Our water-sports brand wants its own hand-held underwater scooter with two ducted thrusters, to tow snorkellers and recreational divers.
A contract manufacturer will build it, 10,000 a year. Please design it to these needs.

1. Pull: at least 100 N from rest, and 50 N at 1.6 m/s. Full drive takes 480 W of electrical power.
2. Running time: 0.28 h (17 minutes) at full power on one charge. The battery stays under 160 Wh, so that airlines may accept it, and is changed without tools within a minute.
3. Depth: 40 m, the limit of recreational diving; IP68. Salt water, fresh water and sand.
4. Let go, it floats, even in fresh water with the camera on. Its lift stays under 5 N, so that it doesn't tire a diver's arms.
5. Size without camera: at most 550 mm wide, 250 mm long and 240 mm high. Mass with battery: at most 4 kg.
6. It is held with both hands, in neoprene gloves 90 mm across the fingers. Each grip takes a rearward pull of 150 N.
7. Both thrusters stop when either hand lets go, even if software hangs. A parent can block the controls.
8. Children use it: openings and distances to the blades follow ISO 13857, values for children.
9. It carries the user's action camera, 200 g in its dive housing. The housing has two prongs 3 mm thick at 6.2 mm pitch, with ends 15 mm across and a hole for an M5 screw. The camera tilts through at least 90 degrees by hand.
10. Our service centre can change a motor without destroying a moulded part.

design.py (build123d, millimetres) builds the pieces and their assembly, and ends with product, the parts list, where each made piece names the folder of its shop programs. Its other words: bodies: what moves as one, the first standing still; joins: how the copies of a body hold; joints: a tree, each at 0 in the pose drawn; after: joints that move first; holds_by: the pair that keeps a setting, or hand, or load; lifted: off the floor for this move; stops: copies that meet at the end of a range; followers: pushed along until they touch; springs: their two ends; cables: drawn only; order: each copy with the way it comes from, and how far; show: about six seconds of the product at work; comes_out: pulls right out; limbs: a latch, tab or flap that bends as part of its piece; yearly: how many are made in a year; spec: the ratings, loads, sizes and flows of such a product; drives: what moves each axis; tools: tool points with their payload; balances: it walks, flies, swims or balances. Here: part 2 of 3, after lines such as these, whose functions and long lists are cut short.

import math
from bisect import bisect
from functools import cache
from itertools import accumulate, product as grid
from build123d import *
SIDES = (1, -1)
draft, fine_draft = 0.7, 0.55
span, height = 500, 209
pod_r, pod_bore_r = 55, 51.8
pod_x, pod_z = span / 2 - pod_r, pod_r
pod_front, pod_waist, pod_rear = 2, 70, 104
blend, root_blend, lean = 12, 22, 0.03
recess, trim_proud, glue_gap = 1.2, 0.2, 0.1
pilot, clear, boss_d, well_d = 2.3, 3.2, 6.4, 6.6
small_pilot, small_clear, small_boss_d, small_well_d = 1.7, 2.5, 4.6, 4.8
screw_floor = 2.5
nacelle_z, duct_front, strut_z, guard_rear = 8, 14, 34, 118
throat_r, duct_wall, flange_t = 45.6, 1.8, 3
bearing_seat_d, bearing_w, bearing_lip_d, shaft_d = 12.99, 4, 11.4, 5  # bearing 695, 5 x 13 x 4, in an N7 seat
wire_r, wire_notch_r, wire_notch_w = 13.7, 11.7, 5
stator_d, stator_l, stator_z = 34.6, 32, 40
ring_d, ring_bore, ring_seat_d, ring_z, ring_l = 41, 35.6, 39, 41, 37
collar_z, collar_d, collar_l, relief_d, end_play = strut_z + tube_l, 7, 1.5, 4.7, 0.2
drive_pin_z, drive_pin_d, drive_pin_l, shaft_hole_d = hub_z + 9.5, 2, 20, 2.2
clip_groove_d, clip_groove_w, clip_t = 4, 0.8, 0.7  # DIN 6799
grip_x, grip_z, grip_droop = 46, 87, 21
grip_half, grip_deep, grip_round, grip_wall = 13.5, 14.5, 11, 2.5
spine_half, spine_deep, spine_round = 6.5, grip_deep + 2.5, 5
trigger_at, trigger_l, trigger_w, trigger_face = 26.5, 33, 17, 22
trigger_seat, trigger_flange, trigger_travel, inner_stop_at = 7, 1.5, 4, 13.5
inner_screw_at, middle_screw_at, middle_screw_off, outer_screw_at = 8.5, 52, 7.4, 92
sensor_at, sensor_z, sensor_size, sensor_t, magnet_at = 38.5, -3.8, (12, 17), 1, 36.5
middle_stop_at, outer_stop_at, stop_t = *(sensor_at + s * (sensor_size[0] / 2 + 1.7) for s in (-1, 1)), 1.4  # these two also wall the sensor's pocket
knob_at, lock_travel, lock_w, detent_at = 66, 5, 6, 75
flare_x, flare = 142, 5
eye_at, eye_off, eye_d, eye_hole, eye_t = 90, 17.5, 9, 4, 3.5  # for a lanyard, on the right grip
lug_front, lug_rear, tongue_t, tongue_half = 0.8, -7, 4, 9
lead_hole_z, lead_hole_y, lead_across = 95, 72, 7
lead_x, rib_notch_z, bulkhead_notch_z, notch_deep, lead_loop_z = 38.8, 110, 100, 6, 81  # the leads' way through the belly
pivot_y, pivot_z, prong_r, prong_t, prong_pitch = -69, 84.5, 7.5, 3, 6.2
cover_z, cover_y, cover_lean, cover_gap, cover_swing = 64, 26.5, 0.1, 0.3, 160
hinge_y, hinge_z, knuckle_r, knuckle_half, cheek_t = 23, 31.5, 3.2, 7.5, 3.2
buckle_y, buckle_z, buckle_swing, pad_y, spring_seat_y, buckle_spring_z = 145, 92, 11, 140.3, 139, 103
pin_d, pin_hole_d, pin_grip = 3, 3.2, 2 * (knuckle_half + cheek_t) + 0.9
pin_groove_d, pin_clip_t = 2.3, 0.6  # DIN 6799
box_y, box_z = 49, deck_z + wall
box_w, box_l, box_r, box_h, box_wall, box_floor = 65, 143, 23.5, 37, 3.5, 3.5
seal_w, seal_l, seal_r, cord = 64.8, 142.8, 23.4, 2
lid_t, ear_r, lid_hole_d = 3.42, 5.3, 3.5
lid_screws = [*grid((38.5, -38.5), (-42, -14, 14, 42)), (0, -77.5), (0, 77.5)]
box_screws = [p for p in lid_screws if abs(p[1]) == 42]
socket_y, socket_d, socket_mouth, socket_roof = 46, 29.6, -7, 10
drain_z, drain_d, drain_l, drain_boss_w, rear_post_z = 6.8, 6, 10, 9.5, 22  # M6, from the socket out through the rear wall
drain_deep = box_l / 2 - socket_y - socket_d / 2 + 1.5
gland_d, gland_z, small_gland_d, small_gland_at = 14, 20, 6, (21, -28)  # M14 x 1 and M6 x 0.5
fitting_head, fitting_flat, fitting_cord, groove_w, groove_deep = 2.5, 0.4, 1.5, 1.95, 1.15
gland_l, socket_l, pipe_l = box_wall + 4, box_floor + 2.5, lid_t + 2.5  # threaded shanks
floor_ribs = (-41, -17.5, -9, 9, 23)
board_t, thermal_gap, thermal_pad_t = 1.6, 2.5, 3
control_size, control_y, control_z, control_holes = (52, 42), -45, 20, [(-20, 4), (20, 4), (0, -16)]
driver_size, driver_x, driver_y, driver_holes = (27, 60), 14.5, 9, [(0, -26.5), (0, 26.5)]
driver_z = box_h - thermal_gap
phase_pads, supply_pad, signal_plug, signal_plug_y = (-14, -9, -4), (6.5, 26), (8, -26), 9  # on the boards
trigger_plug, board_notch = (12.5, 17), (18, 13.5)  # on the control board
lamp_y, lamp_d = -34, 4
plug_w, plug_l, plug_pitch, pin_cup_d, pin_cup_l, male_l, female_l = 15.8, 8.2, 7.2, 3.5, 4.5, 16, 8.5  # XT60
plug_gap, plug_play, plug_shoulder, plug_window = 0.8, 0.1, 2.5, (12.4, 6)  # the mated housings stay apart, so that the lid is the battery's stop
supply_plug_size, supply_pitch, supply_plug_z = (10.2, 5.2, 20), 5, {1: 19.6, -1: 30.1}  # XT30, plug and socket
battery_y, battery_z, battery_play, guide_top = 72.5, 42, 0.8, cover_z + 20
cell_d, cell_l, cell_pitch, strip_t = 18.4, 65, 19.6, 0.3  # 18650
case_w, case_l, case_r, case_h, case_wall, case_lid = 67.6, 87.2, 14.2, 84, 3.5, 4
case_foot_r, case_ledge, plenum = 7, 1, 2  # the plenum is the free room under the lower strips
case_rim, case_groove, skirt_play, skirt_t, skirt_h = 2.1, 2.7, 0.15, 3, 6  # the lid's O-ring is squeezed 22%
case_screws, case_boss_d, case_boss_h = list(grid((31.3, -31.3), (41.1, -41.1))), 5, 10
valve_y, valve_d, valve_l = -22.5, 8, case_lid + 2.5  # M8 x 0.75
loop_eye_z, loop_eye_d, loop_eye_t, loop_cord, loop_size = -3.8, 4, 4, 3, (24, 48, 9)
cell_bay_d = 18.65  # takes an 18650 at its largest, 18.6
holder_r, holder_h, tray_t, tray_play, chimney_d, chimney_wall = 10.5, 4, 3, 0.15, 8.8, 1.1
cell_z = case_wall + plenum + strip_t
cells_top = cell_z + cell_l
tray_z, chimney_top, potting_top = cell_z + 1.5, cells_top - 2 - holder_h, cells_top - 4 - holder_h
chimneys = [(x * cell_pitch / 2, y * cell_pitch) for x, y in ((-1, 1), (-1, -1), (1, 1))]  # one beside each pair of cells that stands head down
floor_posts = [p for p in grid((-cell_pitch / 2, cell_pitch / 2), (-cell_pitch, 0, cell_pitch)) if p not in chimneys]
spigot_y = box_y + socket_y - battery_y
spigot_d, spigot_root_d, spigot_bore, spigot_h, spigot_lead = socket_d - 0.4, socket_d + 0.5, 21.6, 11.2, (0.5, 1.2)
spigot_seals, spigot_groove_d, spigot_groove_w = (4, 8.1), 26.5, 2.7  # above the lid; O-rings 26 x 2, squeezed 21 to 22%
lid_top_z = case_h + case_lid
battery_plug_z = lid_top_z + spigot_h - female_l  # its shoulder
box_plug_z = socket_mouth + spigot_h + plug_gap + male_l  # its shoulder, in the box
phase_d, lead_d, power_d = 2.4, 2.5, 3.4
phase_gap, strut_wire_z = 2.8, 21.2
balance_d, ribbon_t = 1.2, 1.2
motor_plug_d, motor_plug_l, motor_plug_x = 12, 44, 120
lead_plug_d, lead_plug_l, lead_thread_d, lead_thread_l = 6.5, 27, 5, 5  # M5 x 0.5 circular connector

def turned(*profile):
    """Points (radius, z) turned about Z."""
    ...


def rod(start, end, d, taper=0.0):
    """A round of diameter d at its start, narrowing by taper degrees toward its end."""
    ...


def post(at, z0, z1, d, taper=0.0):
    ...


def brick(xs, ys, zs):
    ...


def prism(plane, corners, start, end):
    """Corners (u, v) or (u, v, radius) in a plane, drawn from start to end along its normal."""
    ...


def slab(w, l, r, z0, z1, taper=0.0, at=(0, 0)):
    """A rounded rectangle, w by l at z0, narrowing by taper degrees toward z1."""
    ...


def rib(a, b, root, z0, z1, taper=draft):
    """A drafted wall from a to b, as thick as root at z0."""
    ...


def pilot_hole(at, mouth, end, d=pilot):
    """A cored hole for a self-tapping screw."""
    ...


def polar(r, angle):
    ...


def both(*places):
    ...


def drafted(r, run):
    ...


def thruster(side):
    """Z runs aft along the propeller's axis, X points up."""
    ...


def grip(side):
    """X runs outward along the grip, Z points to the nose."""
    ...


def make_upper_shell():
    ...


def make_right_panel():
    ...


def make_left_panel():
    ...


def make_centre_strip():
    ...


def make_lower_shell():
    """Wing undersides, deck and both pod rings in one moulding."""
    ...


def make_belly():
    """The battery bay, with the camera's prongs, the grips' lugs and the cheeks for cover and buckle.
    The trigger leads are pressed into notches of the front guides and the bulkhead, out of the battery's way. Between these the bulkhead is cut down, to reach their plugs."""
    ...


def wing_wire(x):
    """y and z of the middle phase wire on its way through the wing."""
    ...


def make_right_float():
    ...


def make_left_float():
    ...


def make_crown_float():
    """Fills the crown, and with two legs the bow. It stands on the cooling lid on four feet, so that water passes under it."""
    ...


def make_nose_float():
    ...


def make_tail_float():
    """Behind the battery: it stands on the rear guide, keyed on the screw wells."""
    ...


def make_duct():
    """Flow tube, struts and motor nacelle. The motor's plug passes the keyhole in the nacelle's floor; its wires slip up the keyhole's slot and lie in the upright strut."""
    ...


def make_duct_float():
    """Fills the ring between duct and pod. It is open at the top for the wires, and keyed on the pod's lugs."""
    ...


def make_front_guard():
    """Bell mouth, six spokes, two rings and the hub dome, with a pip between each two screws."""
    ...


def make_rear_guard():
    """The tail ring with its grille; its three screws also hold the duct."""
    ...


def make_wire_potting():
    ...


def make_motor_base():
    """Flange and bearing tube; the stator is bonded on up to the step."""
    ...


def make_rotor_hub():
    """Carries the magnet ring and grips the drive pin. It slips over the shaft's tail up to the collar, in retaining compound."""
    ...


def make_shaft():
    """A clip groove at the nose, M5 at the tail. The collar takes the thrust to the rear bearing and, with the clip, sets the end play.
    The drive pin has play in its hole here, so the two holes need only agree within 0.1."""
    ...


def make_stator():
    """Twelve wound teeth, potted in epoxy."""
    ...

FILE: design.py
def make_magnet_ring():
    """A coated steel ring with fourteen magnets."""
    with BuildPart() as ring:
        add(turned((ring_seat_d / 2, 0), (ring_d / 2, 0), (ring_d / 2, ring_l), (ring_seat_d / 2 + 0.3, ring_l), (ring_seat_d / 2, ring_l - 0.3)))
        with BuildSketch(Plane.XY.offset(1)):
            with PolarLocations((ring_bore + ring_seat_d) / 4 + 0.15, 14):
                Rectangle((ring_seat_d - ring_bore) / 2 + 0.3, 6.5)
        extrude(amount=stator_l - 4)
    return ring.part


# Grips


def grip_loft(way, inset, half, low, high, radius):
    """A bar along the right grip, from low to high above its seam, flared toward the pod."""
    along, down, rows = *polar(1, grip_droop), []
    for x in range(42, 153, 5):
        at, grow = Plane(((x - grip_x) / along, 0, 0), x_dir=(-down, along, 0), z_dir=(along, down, 0)), flare * math.exp((min(x, flare_x + 5) - flare_x) / 8)
        top, bottom, deep = (half - inset) / along + grow, (half - inset) / along + grow / 4, high - inset + grow / 2
        face = Face(Wire.make_polygon([(top, way * low), (top - deep * lean, way * deep), (deep * lean - bottom, way * deep), (-bottom, way * low)]))
        rows.append(at * face.fillet_2d(radius - inset, [v for v in face.vertices() if way * v.Y > low + 1]).outer_wire())
    return Solid.make_loft(rows)


def grip_body(way, inset=0.0):
    """Half of the right grip. way: 1 the front half, with the spine that runs along it, -1 the rear."""
    bar = grip_loft(way, inset, grip_half, -inset, grip_deep, grip_round)
    return bar + grip_loft(way, inset, spine_half, grip_deep / 2, spine_deep, spine_round) if way > 0 else bar


def grip_ends(way):
    """Belly and pod as the right grip meets them."""
    belly = Plane((grip_x - 1.15, pod_waist, grip_z), x_dir=(0.043, 0, 1), z_dir=(1, way * 0.013, -0.043)) * brick((-40, 40), (-40, 40), (-20, 0))
    pod = thruster(1) * post((0, 0), pod_waist + way * 4, pod_waist - way * 30, 2 * pod_r + 0.2, -draft)
    return [grip(1).location.inverse() * solid for solid in (belly, pod)]


middle_screws = [(middle_screw_at, s * middle_screw_off) for s in SIDES]
# The rear half's screw wells: place, top of the boss, floor, well and hole
grip_wells = [((inner_screw_at, 0), lug_rear, screw_floor, 6.2, clear), ((outer_screw_at, 0), -tongue_t / 2, screw_floor, 6.2, clear), *((p, 0, 2, small_well_d, small_clear) for p in middle_screws)]


def make_front_grip(side):
    at, rib_z = (trigger_at, 0), trigger_seat - 1.7
    with BuildPart() as inside:
        add([post(p, 0, grip_deep, small_boss_d, -draft) for p in middle_screws])
        add(post((outer_screw_at, 0), tongue_t / 2, grip_deep + 5, boss_d, -draft))
        add(slab(trigger_l + 5, trigger_w + 5, 10, trigger_seat, spine_deep, -draft, at))
        add(rib((trigger_at + trigger_l / 2 + 2.2, 0), (detent_at + 5, 0), 1.6, rib_z, spine_deep + 1, -draft))
        add(grip_body(1, grip_wall / 2), mode=Mode.INTERSECT)
    with BuildPart() as surround:
        add(slab(trigger_l + 5, trigger_w + 5, 10, trigger_seat, spine_deep + 1, 2, at))
        fillet(surround.edges().group_by(Axis.Z)[-1], 1)
        add(grip_body(1, grip_wall / 2), mode=Mode.SUBTRACT)
    with BuildPart() as half:
        add(grip_body(1))
        add([grip_body(1, grip_wall), *grip_ends(1)], mode=Mode.SUBTRACT)
        add([inside.part, surround.part])
        add(slab(trigger_l + 0.5, trigger_w + 0.5, 7.75, trigger_seat - 0.1, trigger_face, -1, at), mode=Mode.SUBTRACT)
        add([pilot_hole(p, 0, 8.5, small_pilot) for p in middle_screws] + [pilot_hole((outer_screw_at, 0), tongue_t / 2, spine_deep - 0.5)], mode=Mode.SUBTRACT)
        add([prism(Plane.XZ, [(x - 1.9, rib_z - 0.3), (x, rib_z + 1), (x + 1.9, rib_z - 0.3)], -2, 2) for x in (detent_at, detent_at - lock_travel)], mode=Mode.SUBTRACT)
        add([brick((middle_screw_at + 3.8, detent_at - 3.8), (s * (grip_half - 3.2), s * (grip_half - 1.2)), (-1, 1.7)) for s in SIDES], mode=Mode.SUBTRACT)
        if side < 0:
            mirror(about=Plane.XZ, mode=Mode.REPLACE)
    return half.part


def make_rear_grip(side):
    """The pressed trigger lands on three ribs, under both its ends and its middle. A step on the outer one backs the lock's tongue."""
    stop_z, stops = trigger_seat - trigger_flange - trigger_travel, (inner_stop_at, middle_stop_at, outer_stop_at)
    with BuildPart() as inside:
        add([post(p, z, -grip_deep - 5, d + 2.8, -draft) for p, z, _, d, _ in grip_wells])
        add(post((trigger_at, 0), -1, -grip_deep, 9.6, -draft))
        add([rib((x, -grip_half), (x, grip_half), stop_t, 0, -grip_deep, -fine_draft) for x in stops])
        add(rib((outer_stop_at, 0), (middle_stop_at, 0), 1.4, sensor_z - 1, -grip_deep, -draft))
        add(grip_body(-1, grip_wall / 2), mode=Mode.INTERSECT)
    with BuildPart() as half:
        add(grip_body(-1))
        if side > 0:
            add(post((eye_at, eye_off), 0, -eye_t, eye_d, 2))
            add(post((eye_at, eye_off + 0.5), 0, -eye_t, eye_hole, -2), mode=Mode.SUBTRACT)
        add([grip_body(-1, grip_wall), *grip_ends(-1)], mode=Mode.SUBTRACT)
        add(inside.part)
        add([brick((x - stop_t / 2, x + stop_t / 2), (3 - grip_half, grip_half - 3), (0, stop_z)) for x in stops])
        add(brick((outer_stop_at - stop_t / 2, outer_stop_at + stop_t / 2), (-lock_w / 2, lock_w / 2), (stop_z, trigger_seat - trigger_flange - 3)))
        add([brick((middle_screw_at + 4, detent_at - 4), (s * (grip_half - 2.35), s * (grip_half - 1.35)), (-0.5, 1.5)) for s in SIDES])
        add(post((trigger_at, 0), grip_wall - grip_deep, 0, 6.9, -draft), mode=Mode.SUBTRACT)
        add([post(p, z - floor, -grip_deep - 6, d, -draft) for p, z, floor, d, _ in grip_wells], mode=Mode.SUBTRACT)
        add([post(p, z + 0.5, z - floor - 1, hole) for p, z, floor, _, hole in grip_wells], mode=Mode.SUBTRACT)
        add(brick((knob_at - 3 - lock_travel, knob_at + 3), (-lock_w / 2 - 0.2, lock_w / 2 + 0.2), (-grip_deep - 2, grip_wall + 1 - grip_deep)), mode=Mode.SUBTRACT)
        add([rib((x - 2, lead_across), (x + 2, lead_across), 3.1, stop_z + 1, sensor_z + 0.5) for x in stops[:2]], mode=Mode.SUBTRACT)
        if side < 0:
            mirror(about=Plane.XZ, mode=Mode.REPLACE)
    return half.part


def make_right_front_grip():
    return make_front_grip(1)


def make_left_front_grip():
    return make_front_grip(-1)


def make_right_rear_grip():
    return make_rear_grip(1)


def make_left_rear_grip():
    return make_rear_grip(-1)


def make_trigger():
    """A hollow button with a flange, a peg for the spring and a seat for the magnet, whose south pole faces the Hall switch.
    A web meets the inner stop; the flange's square end reaches over the outer one, on both sides of the lock's tongue."""
    back, roof, magnet = trigger_seat - trigger_flange, trigger_face - 1.8, (magnet_at - trigger_at, 0)
    end, reach, wide, notch = trigger_l / 2 + 1.8, outer_stop_at - trigger_at + 1, trigger_w / 2 + 1.1, lock_w / 2 + 0.8
    flange = [(-end, wide, 9.2), (reach, wide, 2), (reach, notch, 0.5), (end, notch, 0.5)]
    with BuildPart() as trigger:
        add(slab(trigger_l, trigger_w, 7.5, trigger_seat, trigger_face, fine_draft))
        fillet(trigger.edges().group_by(Axis.Z)[-1], 1.5)
        add(prism(Plane.XY, [(x, -y, r) for x, y, r in flange] + flange[::-1], back, trigger_seat))
        add(slab(trigger_l - 3.2, trigger_w - 3.2, 5.9, back, roof, fine_draft), mode=Mode.SUBTRACT)
        add([post((0, 0), roof + 0.5, roof - 17, 4, 1), post(magnet, roof + 0.4, back, 6.8, draft), rib(magnet, (trigger_l / 2 - 1, 0), 3.4, roof + 0.6, back + 0.5)])
        add(rib((1 - trigger_l / 2, 0), (inner_stop_at - trigger_at + 2, 0), 1.5, roof + 0.6, back, fine_draft))
        add([post(magnet, back, back + 3, 4.1), post(magnet, back, roof, 3, draft)], mode=Mode.SUBTRACT)
    return trigger.part


def make_lock_slider():
    """Knob, tongue and detent arm. The tongue slides behind the trigger's flange."""
    floor, top, tip, stem = grip_wall - grip_deep + 0.1, trigger_seat - 1.8, trigger_at + trigger_l / 2 + 3, knob_at - 11
    with BuildPart() as slider:
        with BuildSketch(Plane.XZ):
            Polygon((tip, top - 2.1), (tip + 0.5, top - 2.6), (stem, top - 2.6), (stem, floor), (knob_at - 3, floor), (knob_at - 3, floor - 4), (knob_at - 2, floor - 5), (knob_at, floor - 4.4), (knob_at + 2, floor - 5), (knob_at + 3, floor - 4), (knob_at + 3, floor),
                    (detent_at + 2, floor), (detent_at + 2, floor + 2), (knob_at + 1.2, floor + 2), (knob_at + 1, floor - 2.2), (knob_at - 1, floor - 2.2), (knob_at - 1.2, floor + 2), (stem + 2.5, floor + 2), (stem + 2.5, top - 2.2), (detent_at + 2, top - 2.2), (detent_at + 2, top - 0.2),
                    (detent_at + 1.5, top - 0.2), (detent_at, top + 0.85), (detent_at - 1.5, top - 0.2), (stem + 3.5, top - 0.2), (stem + 2.5, top), (tip + 0.5, top), (tip, top - 0.5), align=None)
        extrude(amount=lock_w / 2, both=True)
    return slider.part


def make_sensor_board():
    with BuildPart() as board:
        add(slab(*sensor_size, 1, 0, sensor_t))
    return board.part


def make_potting(side):
    """A block of epoxy, cast round the Hall board and the end of its lead."""
    with BuildPart() as resin:
        add(slab(sensor_size[0] + 1.7, sensor_size[1] + 3, 1, -1, 4.6))
        add([slab(*sensor_size, 1, 0, sensor_t), slab(sensor_size[0] - 0.6, sensor_size[1] - 0.6, 1, sensor_t, 3.4)], mode=Mode.SUBTRACT)
        add(rod((-9, side * lead_across, 2.3), (-3, side * lead_across, 2.3), lead_d + 0.1), mode=Mode.SUBTRACT)
    return resin.part


# Electronics box


def plug_outline(z0, z1, grow=0.0, taper=0.0):
    """XT60: two corners are cut off as its key."""
    x, y, key = plug_w / 2 + grow, plug_l / 2 + grow, 2.4
    with BuildPart() as housing:
        with BuildSketch(Plane.XY.offset(z0)):
            Polygon((-x, -y), (x - key, -y), (x, key - y), (x, y - key), (x - key, y), (-x, y), align=None)
        extrude(amount=z1 - z0, taper=taper)
    return housing.solid()


def cup_window():
    """The opening in a plug's shoulder. It narrows away from the plug, so that water in the socket would only wedge its resin tighter."""
    return slab(*plug_window, 2.5, 0, -plug_shoulder, 5)


def plug_seat(deep):
    """A keyed pocket with a lead-in, over a shoulder at z = 0 that takes the push of mating."""
    return [plug_outline(0, deep, plug_play, -fine_draft), plug_outline(deep - 0.6, deep, plug_play, -40), cup_window()]


on_box_seat, plug_pins = Pos(0, socket_y, box_plug_z) * Rot(180, 0, 0), both((plug_pitch / 2, 0))


def driver_place(side):
    """Parts down, the bare side toward the lid."""
    return Plane((side * driver_x, driver_y, driver_z), x_dir=(-1, 0, 0), z_dir=(0, 0, -1))


control_screws = [(x, control_y + y) for x, y in control_holes]
driver_screws = [(s * driver_x + x, driver_y + y) for s in SIDES for x, y in driver_holes]


def fitting_hole(d, z0, z1, taper=0.0):
    """A hole with a flat, which keeps a fitting from turning."""
    return post((0, 0), z0, z1, d + 0.2, taper) - brick((d / 2 - fitting_flat + 0.1, d), (-d, d), (z0, z1))


def gland_place(side, tilt=draft):
    """On the inner face of the box's drafted side; Z points outward."""
    out, down = polar(1, tilt)
    return Plane((side * drafted(box_w / 2 - box_wall, gland_z - box_floor), 0, gland_z), x_dir=(0, 1, 0), z_dir=(side * out, 0, -down))


def gland_hole(side):
    return gland_place(side, 0) * fitting_hole(gland_d, -1, box_wall + 2, -fine_draft)


def drain_place(tilt=draft):
    """On the outer face of the box's drafted rear wall; Z points into the socket."""
    ahead, up = polar(1, tilt)
    return Plane((0, drafted(box_l / 2, drain_z), drain_z), x_dir=(1, 0, 0), z_dir=(0, -ahead, up))


def drain_hole(tapped):
    return drain_place() * post((0, 0), -1, drain_deep, drain_d) if tapped else drain_place(0) * post((0, 0), -1, drain_deep, drain_d - 1.3, fine_draft)


def supply_place(side):
    """Taped to the box's rear wall, where a finger reaches it; Z points toward its driver."""
    z, (up, aft) = supply_plug_z[side], polar(1, draft)
    return Plane((0, drafted(box_l / 2 - box_wall, z - box_floor) - glue_gap - supply_plug_size[1] / 2, z), x_dir=(0, aft, up), z_dir=(side, 0, 0))


def make_box(tapped=True):
    """The dry box, with the battery's socket in its floor. The socket is shut toward the box: its plug is potted on a shoulder, and its drain leads outside.
    Not tapped, it is the moulding."""
    socket, rim_z, half = (0, socket_y), box_h - 4, box_w / 2 - 1.5
    *through_posts, rear_post = lid_screws
    feet = [*((p, 0) for p in through_posts), (rear_post, rear_post_z)]
    with BuildPart() as box:
        add(slab(box_w, box_l, box_r, 0, box_h, -draft))
        add(slab(seal_w + 6.4, seal_l + 6.4, seal_r + 3.2, box_h, rim_z, draft))
        add([post(p, box_h, z, boss_d + 0.6, draft) for p, z in feet])
        add([rib((x, y), (x - math.copysign(7.5, x), y) if x else (x, y - math.copysign(7.5, y)), 2.8, box_h, z) for (x, y), z in feet])
        add(slab(box_w - 2 * box_wall, box_l - 2 * box_wall, box_r - box_wall, box_floor, box_h + 1, -draft), mode=Mode.SUBTRACT)
        add([rib((-half, y), (half, y), 2.6, box_floor - 1, box_floor + 9) for y in floor_ribs])
        add(rib((0, 1.5 - box_l / 2), (0, socket_y), 2.6, box_floor - 1, box_floor + 9))
        add([post(p, control_z, box_floor - 1, small_boss_d - 0.2, -fine_draft) for p in control_screws])
        add([post(p, driver_z - board_t, box_floor - 1, small_boss_d - 0.2, -fine_draft) for p in driver_screws])
        add([post(socket, 2, socket_roof + box_floor, socket_d + 6, draft), post(socket, 2, socket_mouth, socket_d + 6, draft)])
        add(slab(plug_w + 6.4, plug_l + 6.4, 3, socket_roof + 1, box_plug_z + plug_shoulder, draft, socket))
        add(rib((0, socket_y), (0, box_l / 2 - 1.5), drain_boss_w, box_floor - 1, socket_roof + 3))
        add(turned((0, socket_mouth), (socket_d / 2 + 1, socket_mouth), (socket_d / 2 + 0.07, socket_mouth + 2), (socket_d / 2 - 0.09, socket_roof), (0, socket_roof)).translate(socket), mode=Mode.SUBTRACT)
        add([on_box_seat * room for room in plug_seat(box_plug_z - socket_roof)], mode=Mode.SUBTRACT)
        add(drain_hole(tapped), mode=Mode.SUBTRACT)
        with BuildSketch(Plane.XY.offset(box_h)):
            RectangleRounded(seal_w + 2.7, seal_l + 2.7, seal_r + 1.35)
            RectangleRounded(seal_w - 2.7, seal_l - 2.7, seal_r - 1.35, mode=Mode.SUBTRACT)
        extrude(amount=-0.8 * cord, mode=Mode.SUBTRACT)
        add([pilot_hole(p, z, box_h / 2) for p in through_posts for z in (0, box_h)] + [pilot_hole(rear_post, box_h, rear_post_z + 2.5)], mode=Mode.SUBTRACT)
        add([pilot_hole(p, z, z - 12, small_pilot) for places, z in ((control_screws, control_z), (driver_screws, driver_z - board_t)) for p in places], mode=Mode.SUBTRACT)
        add([gland_hole(s) for s in SIDES], mode=Mode.SUBTRACT)
        add([Pos(*p) * fitting_hole(small_gland_d, 0, box_floor) for p in both(small_gland_at)], mode=Mode.SUBTRACT)
    return box.part


def lid_corners():
    """The lid's outline (x, y, radius): a long ear on each side for its four screws, and one round the screw at each end."""
    ear_x, ear_y, side_y, x, y = lid_screws[0][0] + ear_r, lid_screws[-1][1] + ear_r, box_screws[-1][1] + ear_r, seal_w / 2 + 3.2, seal_l / 2 + 3.2
    quarter = [(ear_x, side_y, 5), (x - 1, side_y + 12, 20), (x - 15, y, 20), (ear_r + 4, y, 3), (ear_r - 1.5, ear_y, 4)]
    half = quarter + [(-u, v, r) for u, v, r in quarter[::-1]]
    return half + [(-u, -v, r) for u, v, r in half]


def make_cooling_lid():
    """Shuts the box and takes the transistors' heat to the water."""
    with BuildPart() as lid:
        add(prism(Plane.XY, lid_corners(), 0, lid_t))
        with Locations(*lid_screws):
            Hole(lid_hole_d / 2)
        with Locations((0, lamp_y)):
            Hole(small_gland_d / 2 + 0.1)
    return lid.part


def make_control_board():
    """The trigger pigtails come up through its notched corners and plug in on top."""
    with BuildPart() as board:
        (w, l), (x, y) = control_size, board_notch
        half = [(w / 2, -l / 2, 18), (w / 2, y, 2), (x, y, 1.5), (x, l / 2, 2)]
        add(prism(Plane.XY, half + [(-u, v, r) for u, v, r in half[::-1]], 0, board_t))
        with Locations(*control_holes):
            Hole(1.2)
    return board.part


def make_driver_board():
    with BuildPart() as board:
        add(slab(*driver_size, 2, 0, board_t))
        with Locations(*driver_holes):
            Hole(1.2)
        with Locations(*both(supply_pad), *((0, y) for y in phase_pads)):
            Hole(1.05)  # plated, for the wires
    return board.part


def make_long_ring(w, l, r, d=cord):
    """An O-ring or a loop of cord, laid round a rounded rectangle."""
    with BuildPart() as ring:
        with BuildSketch(mode=Mode.PRIVATE) as run:
            RectangleRounded(w, l, r)
        path = run.sketch.wire()
        with BuildSketch(Plane(path @ 0, z_dir=path % 0)):
            Circle(d / 2)
        sweep(path=path)
    return ring.part


phase_holes, lead_holes = [((k * phase_gap, 0), phase_d + 0.15) for k in (-1, 0, 1)], [((0, 0), lead_d + 0.05)]


def make_on_wires(holes, *profile):
    with BuildPart() as part:
        add(turned(*profile))
        add([post(p, profile[0][1], profile[-1][1], hole) for p, hole in holes], mode=Mode.SUBTRACT)
    return part.part


def make_fitting(d, length, stems=(), holes=(), flat=False, head=fitting_head):
    """A threaded crossing of a pressure wall. Its flange lies below z = 0, with a groove for the O-ring that its nut squeezes."""
    r = d / 2
    with BuildPart() as fitting:
        add([turned((0, -head), (r + 2.5, -head), (r + 3, 0.5 - head), (r + 3, 0), (r + groove_w, 0), (r + groove_w, -groove_deep), (r, -groove_deep), (r, length - 0.4), (r - 0.4, length), (0, length)), *stems])
        for at, hole in holes:
            add(post(at, -head, length, hole), mode=Mode.SUBTRACT)
        if flat:
            add(brick((r - fitting_flat, d), (-d, d), (0, length)), mode=Mode.SUBTRACT)
    return fitting.part


def make_motor_gland():
    """Soldered to its driver board on the bench. It goes in from inside: the motor's plug passes its hole and its nut."""
    return make_fitting(gland_d, gland_l, holes=phase_holes, flat=True)


def make_lead_socket():
    """Goes in from inside, with its pigtail on."""
    r, end = lead_thread_d / 2, socket_l + lead_thread_l
    return make_fitting(small_gland_d, socket_l, [turned((0, socket_l), (r, socket_l), (r, end - 0.3), (r - 0.3, end), (0, end))], flat=True)


def make_lead_plug():
    r, bore = lead_plug_d / 2, lead_thread_d / 2
    return make_on_wires(lead_holes, (0, -lead_plug_l), (2, -lead_plug_l), (r, 8 - lead_plug_l), (r, 0), (bore, 0), (bore, -lead_thread_l - 0.6), (0, -lead_thread_l - 0.6))


def make_motor_plug():
    """Plug and socket, pushed together."""
    r, end = motor_plug_d / 2, motor_plug_l / 2
    return make_on_wires(phase_holes, (0, -end), (r - 1.2, -end), (r, 6 - end), (r, -0.4), (r - 0.4, 0), (r, 0.4), (r, end - 6), (r - 1.2, end), (0, end))


def make_supply_plug():
    """Plug and socket, pushed together."""
    w, t, l = supply_plug_size
    with BuildPart() as plug:
        add([slab(w, t, 1.5, s * 0.2, s * l / 2) for s in SIDES] + [slab(w - 1, t - 1, 1, -0.2, 0.2)])
        add([post((s * supply_pitch / 2, 0), -l / 2, l / 2, phase_d + 0.15) for s in SIDES], mode=Mode.SUBTRACT)
    return plug.part


def make_light_pipe():
    """From the lid's top down to the lamps, and up to the centre strip."""
    lid_top = box_h + lid_t
    return make_fitting(small_gland_d, pipe_l, [post((0, 0), box_z + lid_top + 2 - height, lid_top - control_z - board_t - 1.6, lamp_d)])


def make_drain_valve():
    """A sprung poppet under a hexagon cap. It lets out the air and the water that the battery's spigot pushes ahead, and the sea presses it shut."""
    return make_fitting(drain_d, drain_l, [prism(Plane.XY, [polar(4.6, a) for a in range(0, 360, 60)], -fitting_head - 3.5, -fitting_head)])


def make_box_plug():
    """Its back lies on z = 0, with the solder cups below."""
    with BuildPart() as plug:
        add(plug_outline(0, male_l))
        add(plug_outline(male_l - 7.5, male_l, -1), mode=Mode.SUBTRACT)
        add([post(p, -pin_cup_l, male_l - 1, pin_cup_d) for p in plug_pins])
    return plug.part


def make_battery_plug():
    with BuildPart() as plug:
        add([plug_outline(0, female_l), plug_outline(female_l, female_l + 7, -1.15)])
        add([post(p, -pin_cup_l, 0, pin_cup_d) for p in plug_pins])
        add([post(p, female_l + 0.5, female_l + 7, pin_cup_d + 0.02) for p in plug_pins], mode=Mode.SUBTRACT)
    return plug.part


def make_plug_potting():
    """Epoxy, poured into the shoulder's window after soldering. It seals round the solid pins."""
    with BuildPart() as resin:
        add(cup_window())
        add([post(p, -plug_shoulder, 0, pin_cup_d) for p in plug_pins], mode=Mode.SUBTRACT)
    return resin.part


# Battery

cell_places = list(grid((-1, 0, 1), (-1.5, -0.5, 0.5, 1.5)))


def case_size(inset, z):
    """Width, length and corner radius at height z, so far inside the case's drafted skin."""
    less = inset - z * math.tan(math.radians(fine_draft))
    return case_w - 2 * less, case_l - 2 * less, case_r - less


def case_slab(inset, z0, z1, taper=-fine_draft):
    return slab(*case_size(inset, z0), z0, z1, taper)


def case_ribs(grow=0.0):
    x, y, reach, root = case_w / 2 - 1.8, case_l / 2 - 1.8, 5.2 + grow, 2.6 + 2 * grow
    return [*(rib((s * (x - reach), k * cell_pitch), (s * x, k * cell_pitch), root, case_wall - 0.5, cells_top, fine_draft) for s, k in grid(SIDES, (-1, 0, 1))),
            *(rib((k * cell_pitch, s * (y - reach)), (k * cell_pitch, s * y), root, case_wall - 0.5, cells_top, fine_draft) for s, k in grid(SIDES, (-0.5, 0.5)))]


def cell_rooms(d):
    return [post((x * cell_pitch, y * cell_pitch), 0, case_h, d) for x, y in cell_places]


def loop_eye_hole():
    return rod((loop_eye_t, spigot_y, loop_eye_z), (-loop_eye_t, spigot_y, loop_eye_z), loop_eye_d, fine_draft)


def make_battery_case():
    """Ribbed between the cells against the water's pressure, and stepped at the mouth for the lid's O-ring.
    A ledge carries the cell tray over the plenum, and three posts prop the floor against it. An eye carries the pull loop in line with the spigot."""
    foot = loop_eye_z - 4.2
    with BuildPart() as under_tray:
        add(case_slab(case_wall + case_ledge, case_wall, tray_z + 1))
        fillet(under_tray.edges().group_by(Axis.Z)[0], case_foot_r - case_wall - case_ledge)
    with BuildPart() as case:
        add(case_slab(0, 0, case_h))
        fillet(case.edges().group_by(Axis.Z)[0], case_foot_r)
        for x, y in case_screws:
            add([post((x, y), case_h, case_h - case_boss_h, case_boss_d, draft), rib((x, y), (x - math.copysign(2.5, x), y - math.copysign(2.5, y)), case_boss_d - 0.4, case_h, case_h - case_boss_h)])
        eye = prism(Plane.YZ, [(spigot_y - 8, 1), (spigot_y - 4.5, foot, 4), (spigot_y + 4.5, foot, 4), (spigot_y + 8, 1)], -loop_eye_t, loop_eye_t)
        add(eye & rib((0, spigot_y - 10), (0, spigot_y + 10), loop_eye_t, 1, foot - 1))
        add([under_tray.part, case_slab(case_wall, tray_z, case_h + 1), case_slab(case_rim, case_h - case_groove, case_h + 1), case_slab(case_rim, case_h - 0.8, case_h + 0.2, -25)], mode=Mode.SUBTRACT)
        add([*case_ribs(), *(post(p, case_wall, tray_z, 5, draft) for p in floor_posts)])
        add([loop_eye_hole(), *(pilot_hole(p, case_h, case_h - case_boss_h + 2, small_pilot) for p in case_screws)], mode=Mode.SUBTRACT)
    return case.part


def spigot_profile():
    """Radius and height above the lid, from the moulded root to the lead-in."""
    r, floor, half = spigot_d / 2, spigot_groove_d / 2, spigot_groove_w / 2
    grooves = [p for z in spigot_seals for p in ((r, z - half), (floor, z - half), (floor, z + half), (r, z + half))]
    return [(spigot_root_d / 2, 0), (spigot_root_d / 2, 0.6), (r, 1.1), *grooves, (r, spigot_h - spigot_lead[1]), (r - spigot_lead[0], spigot_h)]


def make_battery_lid(grooved=True):
    """Screwed to the case. Its skirt carries the case's O-ring and props the walls; its spigot carries two O-rings round the plug, which is potted on a shoulder.
    The spigot is moulded plain and its grooves are turned, so that no split line crosses them. Not grooved, it is the moulding."""
    top, seat, at, inset = case_lid + spigot_h, battery_plug_z - case_h, (0, spigot_y), case_wall + skirt_play
    w, l, _ = case_size(inset + 1.5, case_h)
    with BuildPart() as coring:
        add(post(at, 0, top - 3, spigot_bore, draft))
        add(slab(spigot_bore + 2, plug_l + 5, 1, top, seat - plug_shoulder, draft, at), mode=Mode.SUBTRACT)
    with BuildPart() as lid:
        add(slab(*case_size(inset, case_h), 0, -skirt_h, fine_draft))
        chamfer(lid.edges().group_by(Axis.Z)[0], 0.6)
        add(slab(*case_size(inset + skirt_t, case_h), 0, -skirt_h, -draft), mode=Mode.SUBTRACT)
        add(slab(*case_size(0, case_h)[:2], 3.3, 0, case_lid, 2))
        add([rib((-w / 2, y), (w / 2, y), 2.6, 0, -4.5) for y in (valve_y - 7.5, valve_y + 7.5, 0)] + [rib((s * 16, -l / 2), (s * 16, l / 2), 2.6, 0, -4.5) for s in SIDES])
        add(Pos(*at, case_lid) * turned((0, 0), *spigot_profile(), (0, spigot_h)) if grooved else post(at, case_lid, top, spigot_root_d, draft))
        add([coring.part, *(Pos(*at, seat) * room for room in plug_seat(female_l))], mode=Mode.SUBTRACT)
        add(slab(spigot_bore - 0.6, plug_l - 2.8, 1.8, seat, top, -draft, at), mode=Mode.SUBTRACT)  # cores the pocket's ends, and takes the spare resin
        add([post((0, valve_y), 0, case_lid, valve_d + 0.2), *(post(p, 0, case_lid, small_clear) for p in case_screws)], mode=Mode.SUBTRACT)
    return lid.part


def make_relief_valve():
    """A sprung poppet under the flange's cap: the water presses it shut, and gas from a cell lifts it."""
    return make_fitting(valve_d, valve_l, head=3.5)


def make_cell_holder():
    with BuildPart() as holder:
        with BuildSketch():
            with Locations(*((x * cell_pitch, y * cell_pitch) for x, y in cell_places)):
                Circle(holder_r)
                Circle(cell_bay_d / 2, mode=Mode.SUBTRACT)
        extrude(amount=holder_h / 2, both=True)
    return holder.part

def make_cell_tray():
    """Bedded in sealant on the case's ledge and round the cells, it dams the resin and keeps their lower ends free.
    Its chimneys lead a venting cell's gas, and the balance wires, from there up to the head space and the relief valve."""
    top = chimney_top - tray_z
    with BuildPart() as tray:
        add(slab(*case_size(case_wall + tray_play, tray_z), 0, tray_t))
        add([post(p, tray_t, top, chimney_d, fine_draft) for p in chimneys])
        add([post(p, 0, top, chimney_d - 2 * chimney_wall, fine_draft) for p in chimneys], mode=Mode.SUBTRACT)
        add([*cell_rooms(cell_bay_d), *(Pos(0, 0, -tray_z) * room for room in case_ribs(tray_play))], mode=Mode.SUBTRACT)
    return tray.part


def make_cell_potting():
    """Soft resin, poured on the tray round the cells' sides, to below the chimneys' mouths. It holds the cells in the case and takes their heat to its wetted walls."""
    with BuildPart() as resin:
        add(case_slab(case_wall, tray_z + tray_t, potting_top))
        add([*case_ribs(), *cell_rooms(cell_d), *(post(p, tray_z + tray_t, chimney_top, chimney_d, fine_draft) for p in chimneys)], mode=Mode.SUBTRACT)
    return resin.part


def make_strip(across, along, width=8):
    """Nickel strip over so many cells, cut from a roll."""
    with BuildPart() as strip:
        Box((across - 1) * cell_pitch + width, (along - 1) * cell_pitch + 8, strip_t, align=(Align.CENTER, Align.CENTER, Align.MIN))
        if across > 1:
            add(brick(*[(4 - cell_pitch / 2, cell_pitch / 2 - 4)] * 2, (0, strip_t)), mode=Mode.SUBTRACT)
    return strip.part


def make_pad(w, l, t):
    with BuildPart() as pad:
        add(slab(w, l, 1, 0, t))
    return pad.part


# Camera, upside down, from its pivot


def rounded_block(xs, ys, zs, r):
    return prism(Plane.XZ, [(xs[0], zs[0], r), (xs[1], zs[0], r), (xs[1], zs[1], r), (xs[0], zs[1], r)], -ys[1], -ys[0])


lens_x, lens_z, lens_screw_y = -15.5, -43, -23.8
lens_screws = [(lens_x + u, lens_z + v) for u, v in [*grid((-10, 10), (-18.3, 18.3)), *grid((-19, 19), (-9, 9))]]
housing_x, housing_y, housing_z, door_y = (-36, 36), (-15, 14), (-65, -10), 10


def make_camera_housing():
    with BuildPart() as housing:
        add(rounded_block(housing_x, (housing_y[0], door_y), housing_z, 9))
        fillet(housing.edges().group_by(Axis.Y)[0], 3)
        add(rounded_block((-32, 32), (-12, door_y), (-61, -14), 6), mode=Mode.SUBTRACT)
        for s in SIDES:
            with BuildSketch(Plane.YZ.offset(s * prong_pitch / 2)):
                Circle(prong_r)
                with Locations((0, -5.5)):
                    Rectangle(2 * prong_r, 11)
                Circle(2.65, mode=Mode.SUBTRACT)
            extrude(amount=prong_t / 2 + 0.02, both=True)
        add([rod((35, -2, -31), (40, -2, -31), 11), *(rod((s * 14, 7, -9.5), (s * 30, 7, -9.5), 5) for s in SIDES)])  # mode button, door hinges
    return housing.part


def make_camera_door():
    with BuildPart() as door:
        add(rounded_block(housing_x, (door_y, housing_y[1]), housing_z, 9))
        fillet(door.edges().group_by(Axis.Y)[-1], 3)
    return door.part


def make_camera():
    with BuildPart() as camera:
        add(rounded_block((-31.9, 31.9), (-11.6, door_y), (-60.9, -14.1), 6))
        fillet(camera.edges().group_by(Axis.Y)[0], 2)
    return camera.part


def make_lens_frame():
    with BuildPart() as frame:
        add(rounded_block((lens_x - 22.5, lens_x + 22.5), (-25, housing_y[0]), (lens_z - 21.5, lens_z + 21.5), 9))
        fillet(frame.edges().group_by(Axis.Y)[0], 1.5)
        add(rounded_block((lens_x - 16, lens_x + 16), (-26, -21), (lens_z - 15.5, lens_z + 15.5), 4), mode=Mode.SUBTRACT)
        add(rod((lens_x, -23.5, lens_z), (lens_x, -20, lens_z), 19))
        add(rod((lens_x, -24, lens_z), (lens_x, -21.5, lens_z), 15), mode=Mode.SUBTRACT)
        add(Solid.make_sphere(9, Plane((lens_x, -15, lens_z))) & brick((-40, 0), (-30, -21), (-60, -20)))
        add([rod((x, -26, z), (x, lens_screw_y, z), 3) for x, z in lens_screws], mode=Mode.SUBTRACT)
    return frame.part


def make_lens_screw():
    """The head that shows in the lens frame."""
    with BuildPart() as head:
        add(turned((0, 0), (1.3, 0), (1.3, 0.6), (0.9, 1), (0, 1)))
        with BuildSketch(Plane.XY.offset(1)):
            RegularPolygon(0.6, 6)
        extrude(amount=-0.6, mode=Mode.SUBTRACT)
    return head.part


def make_camera_screen():
    with BuildPart() as screen:
        add(brick((9, 26), (-11.95, -11.6), (-55, -35)))
    return screen.part


def make_camera_latch():
    with BuildPart() as latch:
        add(prism(Plane.YZ, [(-12, housing_z[0]), (-14, -67), (-14, -73, 2), (14, -73, 3), (14, housing_z[0])], -12, 33))
    return latch.part


def make_thumbscrew():
    """M5, with a long neck and a three-lobed knob."""
    with BuildPart() as screw:
        add(turned((0, -21), (2.1, -21), (2.5, -20.6), (2.5, 0), (5.2, 0), (5.2, 3), (4, 6), (4, 20), (4.8, 24), (8.7, 30), (8.7, 36), (7.8, 37), (0, 37)))
        with BuildSketch(Plane.XY.offset(24)):
            with PolarLocations(13, 3, 90):
                Circle(8.3)
        extrude(amount=14, mode=Mode.SUBTRACT)
    return screw.part


# Standard parts


def make_tapping_screw(d, length):
    head_r, head_h = {2.2: (2.1, 1.83), 2.9: (2.75, 2.41)}[d]
    with BuildPart() as screw:
        add(turned((0, -length), (d / 10, -length), (d / 2, 0.8 * d - length), (d / 2, 0), (head_r, 0), (head_r, 0.58 * head_h), (0.66 * head_r, head_h), (0, head_h)))
        add([rib(polar(d / 2, a), polar(-d / 2, a), d / 4.5, head_h, head_h / 2.5) for a in (0, 90)], mode=Mode.SUBTRACT)
    return screw.part


def make_cap_screw():
    with BuildPart() as screw:
        add(turned((0, -8), (1.15, -8), (1.5, -7.65), (1.5, 0), (2.75, 0), (2.75, 2.7), (2.5, 3), (0, 3)))
        with BuildSketch(Plane.XY.offset(3)):
            RegularPolygon(1.25, 6, major_radius=False)
        extrude(amount=-1.65, mode=Mode.SUBTRACT)
    return screw.part


def make_nut(flats_h, crown):
    """M5, 8 across the flats, with a round top."""
    with BuildPart() as nut:
        with BuildSketch():
            RegularPolygon(4, 6, major_radius=False)
        extrude(amount=flats_h)
        add(turned((0, flats_h), *crown, (0, crown[-1][1])))
        add(post((0, 0), 0, 6.2, 5), mode=Mode.SUBTRACT)
    return nut.part


def make_slotted_nut(d, outside_d, t, slots, slot_w, slot_deep, slot_h):
    """A round nut with a fine thread, slotted for a tube key."""
    r, rim = d / 2, outside_d / 2
    with BuildPart() as nut:
        add(turned((r, 0), (rim, 0), (rim, t - 0.3), (rim - 0.3, t), (r, t)))
        with BuildSketch(Plane.XY.offset(t)):
            with PolarLocations(rim, slots):
                Rectangle(2 * slot_deep, slot_w)
        extrude(amount=-slot_h, mode=Mode.SUBTRACT)
    return nut.part


def make_clip(groove_d, outside_d, t):
    mouth = 0.425 * groove_d
    with BuildPart() as clip:
        with BuildSketch():
            Circle(outside_d / 2)
            Circle(groove_d / 2, mode=Mode.SUBTRACT)
            Polygon((0, -mouth), (5, -mouth - 0.2), (5, mouth + 0.2), (0, mouth), align=None, mode=Mode.SUBTRACT)
        extrude(amount=t)
    return clip.part


def make_round(*profile):
    with BuildPart() as part:
        add(turned(*profile))
    return part.part


def make_pin(d, length):
    return make_round((0, 0), (0.4 * d, 0), (d / 2, d / 10), (d / 2, length - d / 10), (0.4 * d, length), (0, length))


def make_hinge_pin():
    """A clevis pin, grooved for its clip."""
    r, groove, collar = pin_d / 2, pin_groove_d / 2, pin_grip + pin_clip_t + 0.04
    return make_round((0, -1), (2.5, -1), (2.5, 0), (r, 0), (r, pin_grip), (groove, pin_grip), (groove, collar), (r, collar), (r, collar + 1.1), (r - 0.4, collar + 1.5), (0, collar + 1.5))


def make_o_ring(bore, thick):
    with BuildPart() as ring:
        Torus((bore + thick) / 2, thick / 2)
    return ring.part


# Springs, as fitted: outside diameter, wire, length
trigger_spring = (6.5, 0.6, trigger_face - 1.8 + grip_deep - grip_wall)
buckle_spring = (8, 0.7, buckle_y + 2.3 - spring_seat_y)


def make_spring(outer, wire, length):
    return make_round((outer / 2 - wire, 0), (outer / 2, 0), (outer / 2, length), (outer / 2 - wire, length))


def make_trigger_spring():
    return make_spring(*trigger_spring)


def make_buckle_spring():
    return make_spring(*buckle_spring)


# Places

UP, DOWN, AFT, FORE = [0, 0, 1], [0, 0, -1], [0, 1, 0], [0, -1, 0]
OVER = Rot(180, 0, 0)
on_box, on_battery, on_pivot = Pos(0, box_y, box_z), Pos(0, battery_y, battery_z), Pos(0, pivot_y, pivot_z)
on_buckle = Plane((0, buckle_y, buckle_z), x_dir=UP, z_dir=AFT).location
pods, grips = [thruster(s).location for s in SIDES], [grip(s).location for s in SIDES]
on_glands, on_valve = [on_box * gland_place(s).location for s in SIDES], on_battery * Pos(0, valve_y, lid_top_z) * OVER
on_drain, on_plugs = on_box * drain_place().location, [on_box * on_box_seat, on_battery * Pos(0, spigot_y, battery_plug_z)]
on_sockets, on_pipe = [on_box * Pos(*p, box_floor) * OVER for p in both(small_gland_at)], on_box * Pos(0, lamp_y, box_h + lid_t) * OVER
barrier_z, barrier_size, cell_pad_size = cells_top + strip_t, (40, 46, 0.4), (30, 26, 1)
protection_at, protection_size, protection_z = (9, -8), (38, 44, 4.9), barrier_z + barrier_size[2] + cell_pad_size[2]
thermal_pad_size = (25, 30, thermal_pad_t)


def across(x, y, z, way=1):
    """A place whose Z runs along x."""
    return Plane((x, y, z), x_dir=AFT, z_dir=(way, 0, 0)).location


def head_up(column, row):
    """The pairs of cells stand head up and head down in turn, along a U."""
    return (column == 0) == (row > 0)


def cell_place(column, row):
    place = on_battery * Pos(column * cell_pitch, row * cell_pitch, cell_z)
    return place if head_up(column, row) else place * Pos(0, 0, cell_l) * OVER


def cable(d, colour, *points, body="frame"):
    return {"d": d, "finish": f"{colour} rubber", "through": [[body, list(Vector(p)), list(Vector(way).normalized())] for p, way in points]}


def in_wing(s, x):
    """The phase wires' straight run, at x."""
    start, end = (Vector(s * u, *wing_wire(u)) for u in (88, pod_x - 19))
    return start + (end - start) * (x - 88) / (pod_x - 19 - 88)


def phase_wire(s, k):
    """From the driver board through gland, plug and strut to the stator.
    On the left, U and W change places between gland and plug, so that this motor runs the other way."""
    gland, off, bend_z = gland_place(s), s * k * phase_gap, strut_z - 2.4
    straight = [in_wing(s, x) + (0, off, 0) for x in (88, pod_x - 19)]
    along, twist = straight[1] - straight[0], Vector(0, off, 0) if s > 0 else Vector(0, 0, 1.4 * off)
    return cable(phase_d, "black", ((s * driver_x, box_y + driver_y + phase_pads[k + 1], box_z + driver_z - board_t), DOWN),
                 *((gland.from_local_coords((k * phase_gap, 0, z)) + (0, box_y, box_z), gland.z_dir) for z in (-fitting_head - 0.5, gland_l + 1)),
                 (Vector(s * 62, wing_wire(62)[0], box_z + gland_z + 0.5) + twist, (s, min(s, 0) * 0.15 * k - 0.15, -0.05)), *((p, along) for p in straight),
                 ((s * pod_x, strut_wire_z + off, pod_z + throat_r - 1), DOWN), ((s * pod_x, strut_wire_z + off, pod_z + wire_r + bend_z - strut_wire_z), DOWN),
                 ((s * pod_x, bend_z, pod_z + wire_r + off), AFT), ((s * pod_x, stator_z, pod_z + wire_r + off), AFT))


def trigger_leads(s):
    """From the Hall board along the grip, through the belly's notches and round a service loop to its plug; and on from the socket to the control board.
    The loop lets the grip lie beside the belly while the plug is threaded in through the wall."""
    inward, x, y, fall_ahead = -grip(s).x_dir, s * small_gland_at[0], box_y + small_gland_at[1], (0, -1, -0.3)
    in_grip = [grip(s).from_local_coords((along, s * lead_across, sensor_z + 2.3)) for along in (sensor_at - 4, -5)]
    socket_z, plug_z = box_z + box_floor - socket_l, box_z + control_z + board_t + 4.5
    return [cable(lead_d, "grey", *((p, inward) for p in in_grip), ((s * lead_x, in_grip[1].Y, lead_hole_z + 8), UP), ((s * lead_x, lead_hole_y - 11, rib_notch_z + 3), FORE),
                  ((s * lead_x, battery_y - cell_pitch, rib_notch_z + 2), fall_ahead), ((s * lead_x, cover_y - 1, bulkhead_notch_z + 2), fall_ahead), ((x + s * 16, y - 4, lead_loop_z + 8), DOWN),
                  ((x + s * 8, y - 2, lead_loop_z), (-s, 0.25, 0)), ((x, y, lead_loop_z + 8), UP), ((x, y, socket_z - lead_plug_l), UP), ((x, y, socket_z - lead_thread_l), UP)),
            cable(ribbon_t, "grey", ((x, y, box_z + box_floor + fitting_head), UP), ((x, y, plug_z + 0.5), UP), (((x + s * trigger_plug[0]) / 2, y, plug_z + 4.7), (-s, 0, 0)),
                  ((s * trigger_plug[0], box_y + control_y + trigger_plug[1], plug_z - 0.5), DOWN))]


def supply_wires(s):
    """From the box's plug through a supply plug to one driver board: pole -1 is plus."""
    wires, end = [], supply_plug_size[2] / 2
    for pole in SIDES:
        outer = pole == s
        entry, leave = (supply_place(s).from_local_coords((s * pole * supply_pitch / 2, 0, z)) for z in (-end, end))
        tail = Vector((pole * plug_pitch - s * pin_cup_d * (not outer)) / 2, socket_y + 3 * s * outer, box_plug_z + pin_cup_l - 0.7 * s)
        pad, bend = Vector(s * driver_x + pole * supply_pad[0], driver_y + supply_pad[1], driver_z - board_t), (entry.Y - tail.Y) / 2
        level = tail.Z + 3 * (outer and s < 0)
        points = [(tail, (-s, 0, 0)), ((-s * end, tail.Y, level), (-s, 0, 0)), ((-s * (end + bend), tail.Y + bend, (entry.Z + level) / 2), (0, 1, (entry.Z - level) / 20)), (entry, (s, 0, 0)), (leave, (s, 0, 0)),
                  ((s * (24.5 if outer else 22.5), socket_y + 7, (leave.Z + 26) / 2), (0, -1, (26 - leave.Z) / 30)), (pad, (-0.3 * s, -1, 0.8) if outer else (-0.6 * s, -1, 0.7))]
        wires.append(cable(phase_d, "red" if pole < 0 else "black", *((Vector(p) + (0, box_y, box_z), way) for p, way in points)))
    return wires


def signal_lead(s):
    """From the control board to a driver; the left one goes round the trigger's pigtail."""
    start = Vector(s * (driver_x - signal_plug[0]), box_y + control_y + signal_plug_y, box_z + control_z + board_t + 3)
    end = Vector(s * driver_x - signal_plug[0], box_y + driver_y + signal_plug[1] - 1, box_z + driver_z - board_t - 2)
    way_out = [(start, (0, 0.6, 1))] if s > 0 else [(start, (-0.8, 0, 1)), (end + (-1.5, -11, 0), (-0.2, 1, 0))]
    return cable(1.8, "white", *way_out, (end, AFT))


def battery_wires(s):
    """An end of the cell string to the protection board, and the board to the plug: s = -1 is plus.
    The plug's leads are laid in a service loop round the board. They are soldered to the plug first, and to the board with the lid standing beside the case."""
    colour, z, top = "red" if s < 0 else "black", protection_z + 3.2, cells_top + strip_t + power_d / 2
    edge_x, bend, lane_z, front = protection_at[0] - protection_size[0] / 2, 14 + 2 * s, protection_z + 4.2, protection_at[1] - 5
    rear, turn, turn_way, cup_way = (8.3, (-13.8, 21.7, lane_z + 1.2), (1, 0.55, 0.4), (0.65, -0.45, 1)) if s < 0 else (16.5, (-16, 30.7, lane_z + 0.3), (1, 0.4, 0.2), (0.75, -1.4, 1))
    runs = [[((-cell_pitch - 3, s * 9, top), (1, 0, 0)), ((edge_x, s * 9, z - 1.2), (1, 0, 0.25))],
            [((edge_x, front - bend, z), (-1, 0, 0.1)), ((edge_x - bend, front, lane_z), AFT), ((edge_x - bend, rear, lane_z), AFT),
             (turn, turn_way), ((s * plug_pitch / 2, spigot_y, battery_plug_z - pin_cup_l), cup_way)]]
    return [cable(power_d, colour, *((Vector(p) + (0, battery_y, battery_z), way) for p, way in run), body="battery") for run in runs]


def balance_wires():
    """From the five strips between the pairs of cells to the protection board; those from below rise through the chimneys."""
    low, top, z = cell_z - strip_t, cells_top + strip_t + balance_d / 2, protection_z + 2.5
    edge_x, front, rear = protection_at[0] - protection_size[0] / 2, *(protection_at[1] + s * protection_size[1] / 2 for s in (-1, 1))

    def rise(at, way, edge):
        """From a strip's edge, so far short of a chimney's middle, up the chimney."""
        foot, step = Vector(*at, low), Vector(way)
        return [(foot - step * edge, step), (foot + step * (4.8 - edge) + (0, 0, 4.8), UP), (Vector(*at, cells_top - 1) - step * 2, UP)]

    runs = [[*rise(chimneys[0], (0, 1), 5.8), ((edge_x + 1.5, rear, z), (0, -1, 0.2))],
            [*rise(chimneys[1], (1, 0), 5.8), ((edge_x, -cell_pitch, z + 0.5), (0.8, 0, 1))],
            [*rise(chimneys[2], (-1, 0), 2.8), ((cell_pitch / 2, rear, z), FORE)],
            [((cell_pitch, rear + 9, top), FORE), ((cell_pitch, rear, z - 0.5), (0, -1, 0.4))],
            [((-2, front - 2.3, top), (1, 0, 0)), ((12, front, z), (1, 0.5, 0.3))]]
    return [cable(balance_d, "yellow", *((Vector(p) + (0, battery_y, battery_z), way) for p, way in run), body="battery") for run in runs]


def copies(name, first, last=None):
    return [f"{name}-{k}" for k in range(first, (last or first) + 1)]


def put(names, way=None, travel=0, **more):
    return {"put": [names] if isinstance(names, str) else names, **({"from": list(way), "travel": travel} if way else {}), **more}


def group(name, *steps):
    return {"group": name, "steps": list(steps)}


def fitting_steps(fitting, seal, nut, way, **way_in):
    """The O-ring goes on the shank, the shank through its wall toward way, and the nut on from there."""
    return [group(fitting, put(fitting), put(seal, way, 25)), put(f"@{fitting}", **(way_in or {"way": -Vector(way), "travel": 40})), put(nut, way, 25)]


def thruster_steps(n, hand):
    rotor = group(f"rotor {n}", put(f"Shaft-{n}"), put(f"Rotor hub-{n}", AFT, 30), put(f"Drive pin-{n}", UP, 25), put(f"Magnet ring-{n}", FORE, 45))
    motor = group(f"motor {n}", put(f"Motor base-{n}"), *(put([f"Bearing outer ring-{k}", f"Bearing inner ring-{k}"], way, 10) for k, way in ((2 * n - 1, FORE), (2 * n, AFT))),
                  put(f"Stator-{n}", AFT, 35), put(f"Wire potting-{n}", in_place="poured"), rotor, put(f"@rotor {n}", AFT, 45), put(f"Shaft clip-{n}", DOWN, 30))
    unit = group(f"thruster {n}", put(f"Duct-{n}"), motor, put(f"@motor {n}", AFT, 80), put(copies("Motor screw", 3 * n - 2, 3 * n), FORE, 35), put(f"{hand} propeller-1", AFT, 40), put(f"Propeller nut-{n}", AFT, 30))
    return [unit, put(f"@thruster {n}", AFT, 110), put(f"Rear guard-{n}", AFT, 20), put(copies("Lug screw", 3 * n - 2, 3 * n), AFT, 30),
            put(f"Duct float-{n}", FORE, 95), put(f"Front guard-{n}", FORE, 25), put(copies("Hub screw", 3 * n - 2, 3 * n), FORE, 30)]


def grip_steps(n, hand):
    """The sensor is potted on its lead on the bench. As the rear half goes on, the lead's plug is threaded from outside through the belly's hole into the empty battery bay;
    from there it is passed over the bulkhead and tightened on its socket."""
    sensor = group(f"sensor {n}", put(f"Sensor board-{n}"), put(f"{hand} potting-1", in_place="poured"))
    rear = group(f"rear grip {n}", put(f"{hand} rear grip-1"), sensor, put(f"@sensor {n}", FORE, 15), put(f"Lock slider-{n}", FORE, 25))
    button = group(f"trigger {n}", put(f"Trigger-{n}"), put(f"Trigger magnet-{n}", AFT, 10))
    front = group(f"front grip {n}", put(f"{hand} front grip-1"), button, put(f"@trigger {n}", AFT, 30))
    return [rear, put(f"@rear grip {n}", AFT, 90), put(f"Grip lug screw-{n}", AFT, 25), put(f"Lead plug-{n}", path=[[0, 0, -lead_thread_l - 1], [0, 20, 0], [0, 0, -130]]),
            put(f"Trigger spring-{n}", FORE, 40), front, put(f"@front grip {n}", FORE, 140),
            put([f"Grip screw-{n}", *copies("Grip middle screw", 2 * n - 1, 2 * n)], AFT, 35)]


HANDS = ((1, "Right"), (2, "Left"))
CHARCOAL, BLACK, ORANGE, GREY = "#232830 plastic", "#0b0b0e plastic", "#f26a21 plastic", "#454b55 plastic"
MOTOR = "frameless brushless motor 3526, outrunner, flooded, potted stator and coated magnet ring, 170 KV, 22 V, 240 W, 0.6 N m"
CAMERA = "action camera in its dive housing"


def made(name, material, finish, **more):
    return {name: {"folder": name.lower().replace(" ", "_"), "material": material, "finish": finish, **more}}


def bought(name, what, material, finish, grams=None, **more):
    return {name: {"bought": what, "material": material, "finish": finish, **({"grams": grams} if grams else {}), **more}}


def stainless(name, what):
    return bought(name, what, "stainless steel 316", "stainless steel")


def thread(d, pitch, z0, z1, male=True):
    return {"male": male, "d": d, "pitch": pitch, "from": [0, 0, z0], "to": [0, 0, z1]}


if __name__ == "__main__":
    long_screw, short_screw, long_small_screw, small_screw = (make_tapping_screw(*size) for size in ((2.9, 13), (2.9, 9.5), (2.2, 13), (2.2, 9.5)))
    duct, duct_float, front_guard, rear_guard = make_duct(), make_duct_float(), make_front_guard(), make_rear_guard()
    motor_base, stator, magnet_ring, rotor_hub, shaft, wire_potting = make_motor_base(), make_stator(), make_magnet_ring(), make_rotor_hub(), make_shaft(), make_wire_potting()
    inner_ring = make_round((2.5, 0), (3.8, 0), (3.8, bearing_w), (2.5, bearing_w))
    outer_ring = make_round((3.85, 0.3), (5.3, 0.3), (5.3, 0), (6.3, 0), (6.5, 0.2), (6.5, bearing_w - 0.2), (6.3, bearing_w), (5.3, bearing_w), (5.3, bearing_w - 0.3), (3.85, bearing_w - 0.3))
    bearings = [pod * Pos(0, 0, z) for pod in pods for z in (strut_z, collar_z - bearing_w)]
    clip, drive_pin, cap_screw = make_clip(clip_groove_d, 9, clip_t), make_pin(drive_pin_d, drive_pin_l), make_cap_screw()
    hinge_pin, pin_clip = make_hinge_pin(), make_clip(pin_groove_d, 6, pin_clip_t)
    hinges = [across(pin_grip / 2, hinge_y, hinge_z, -1), across(pin_grip / 2, buckle_y, buckle_z, -1) * Rot(0, 0, 180)]
    lock_nut, dome_nut = make_nut(4.7, [(3.75, 4.7), (3.2, 6.2)]), make_nut(4, [(3.8, 4), (3.8, 6.2), (3.5, 7.7), (2.7, 8.9), (1.5, 9.7), (0.2, 10)])
    trigger, slider, spring, sensor_board, magnet = make_trigger(), make_lock_slider(), make_trigger_spring(), make_sensor_board(), make_round((0, 0), (2, 0), (2, 3), (0, 3))
    driver_board, thermal_pad, o_ring, plug_potting = make_driver_board(), make_pad(*thermal_pad_size), make_o_ring(26, cord), make_plug_potting()
    motor_gland, motor_plug, lead_socket, lead_plug = make_motor_gland(), make_motor_plug(), make_lead_socket(), make_lead_plug()
    gland_seal, fitting_seal, valve_seal = (make_o_ring(d, fitting_cord) for d in (gland_d, small_gland_d, valve_d))
    gland_nut, fitting_nut, valve_nut = make_slotted_nut(gland_d, 20, 3, 4, 2.5, 1.2, 3), make_slotted_nut(small_gland_d, 8, 2, 2, 1, 1.5, 0.8), make_slotted_nut(valve_d, 11, 2, 2, 1.2, 2, 0.8)
    in_groove, supply_plug = Pos(0, 0, -groove_deep / 2), make_supply_plug()
    on_wing_wires = [Plane(in_wing(s, motor_plug_x), z_dir=way, x_dir=way.cross(Vector(AFT)).cross(way)).location for s in SIDES for way in [in_wing(s, pod_x - 19) - in_wing(s, 88)]]
    cell = make_round((0, 0), (8.8, 0), (9.2, 0.5), (9.2, 63.3), (8.8, 63.8), (3.3, 63.8), (3.3, cell_l), (0, cell_l))
    bridge, long_strip, end_strip = make_strip(2, 2), make_strip(1, 4, 14), make_strip(1, 2)
    cell_ring, lens_screw = make_round((4.5, 63.8), (8.8, 63.8), (8.8, 64.1), (4.5, 64.1)), make_lens_screw()

    assembly = Compound(children=[
        Location() * make_lower_shell(),  # Lower shell-1
        Location() * make_upper_shell(),  # Upper shell-1
        Location() * make_belly(),  # Belly-1
        Location() * make_right_panel(),  # Right panel-1
        Location() * make_left_panel(),  # Left panel-1
        Location() * make_centre_strip(),  # Centre strip-1
        Location() * make_right_float(),  # Right float-1
        Location() * make_left_float(),  # Left float-1
        Location() * make_nose_float(),  # Nose float-1
        Location() * make_tail_float(),  # Tail float-1
        Location() * make_crown_float(),  # Crown float-1
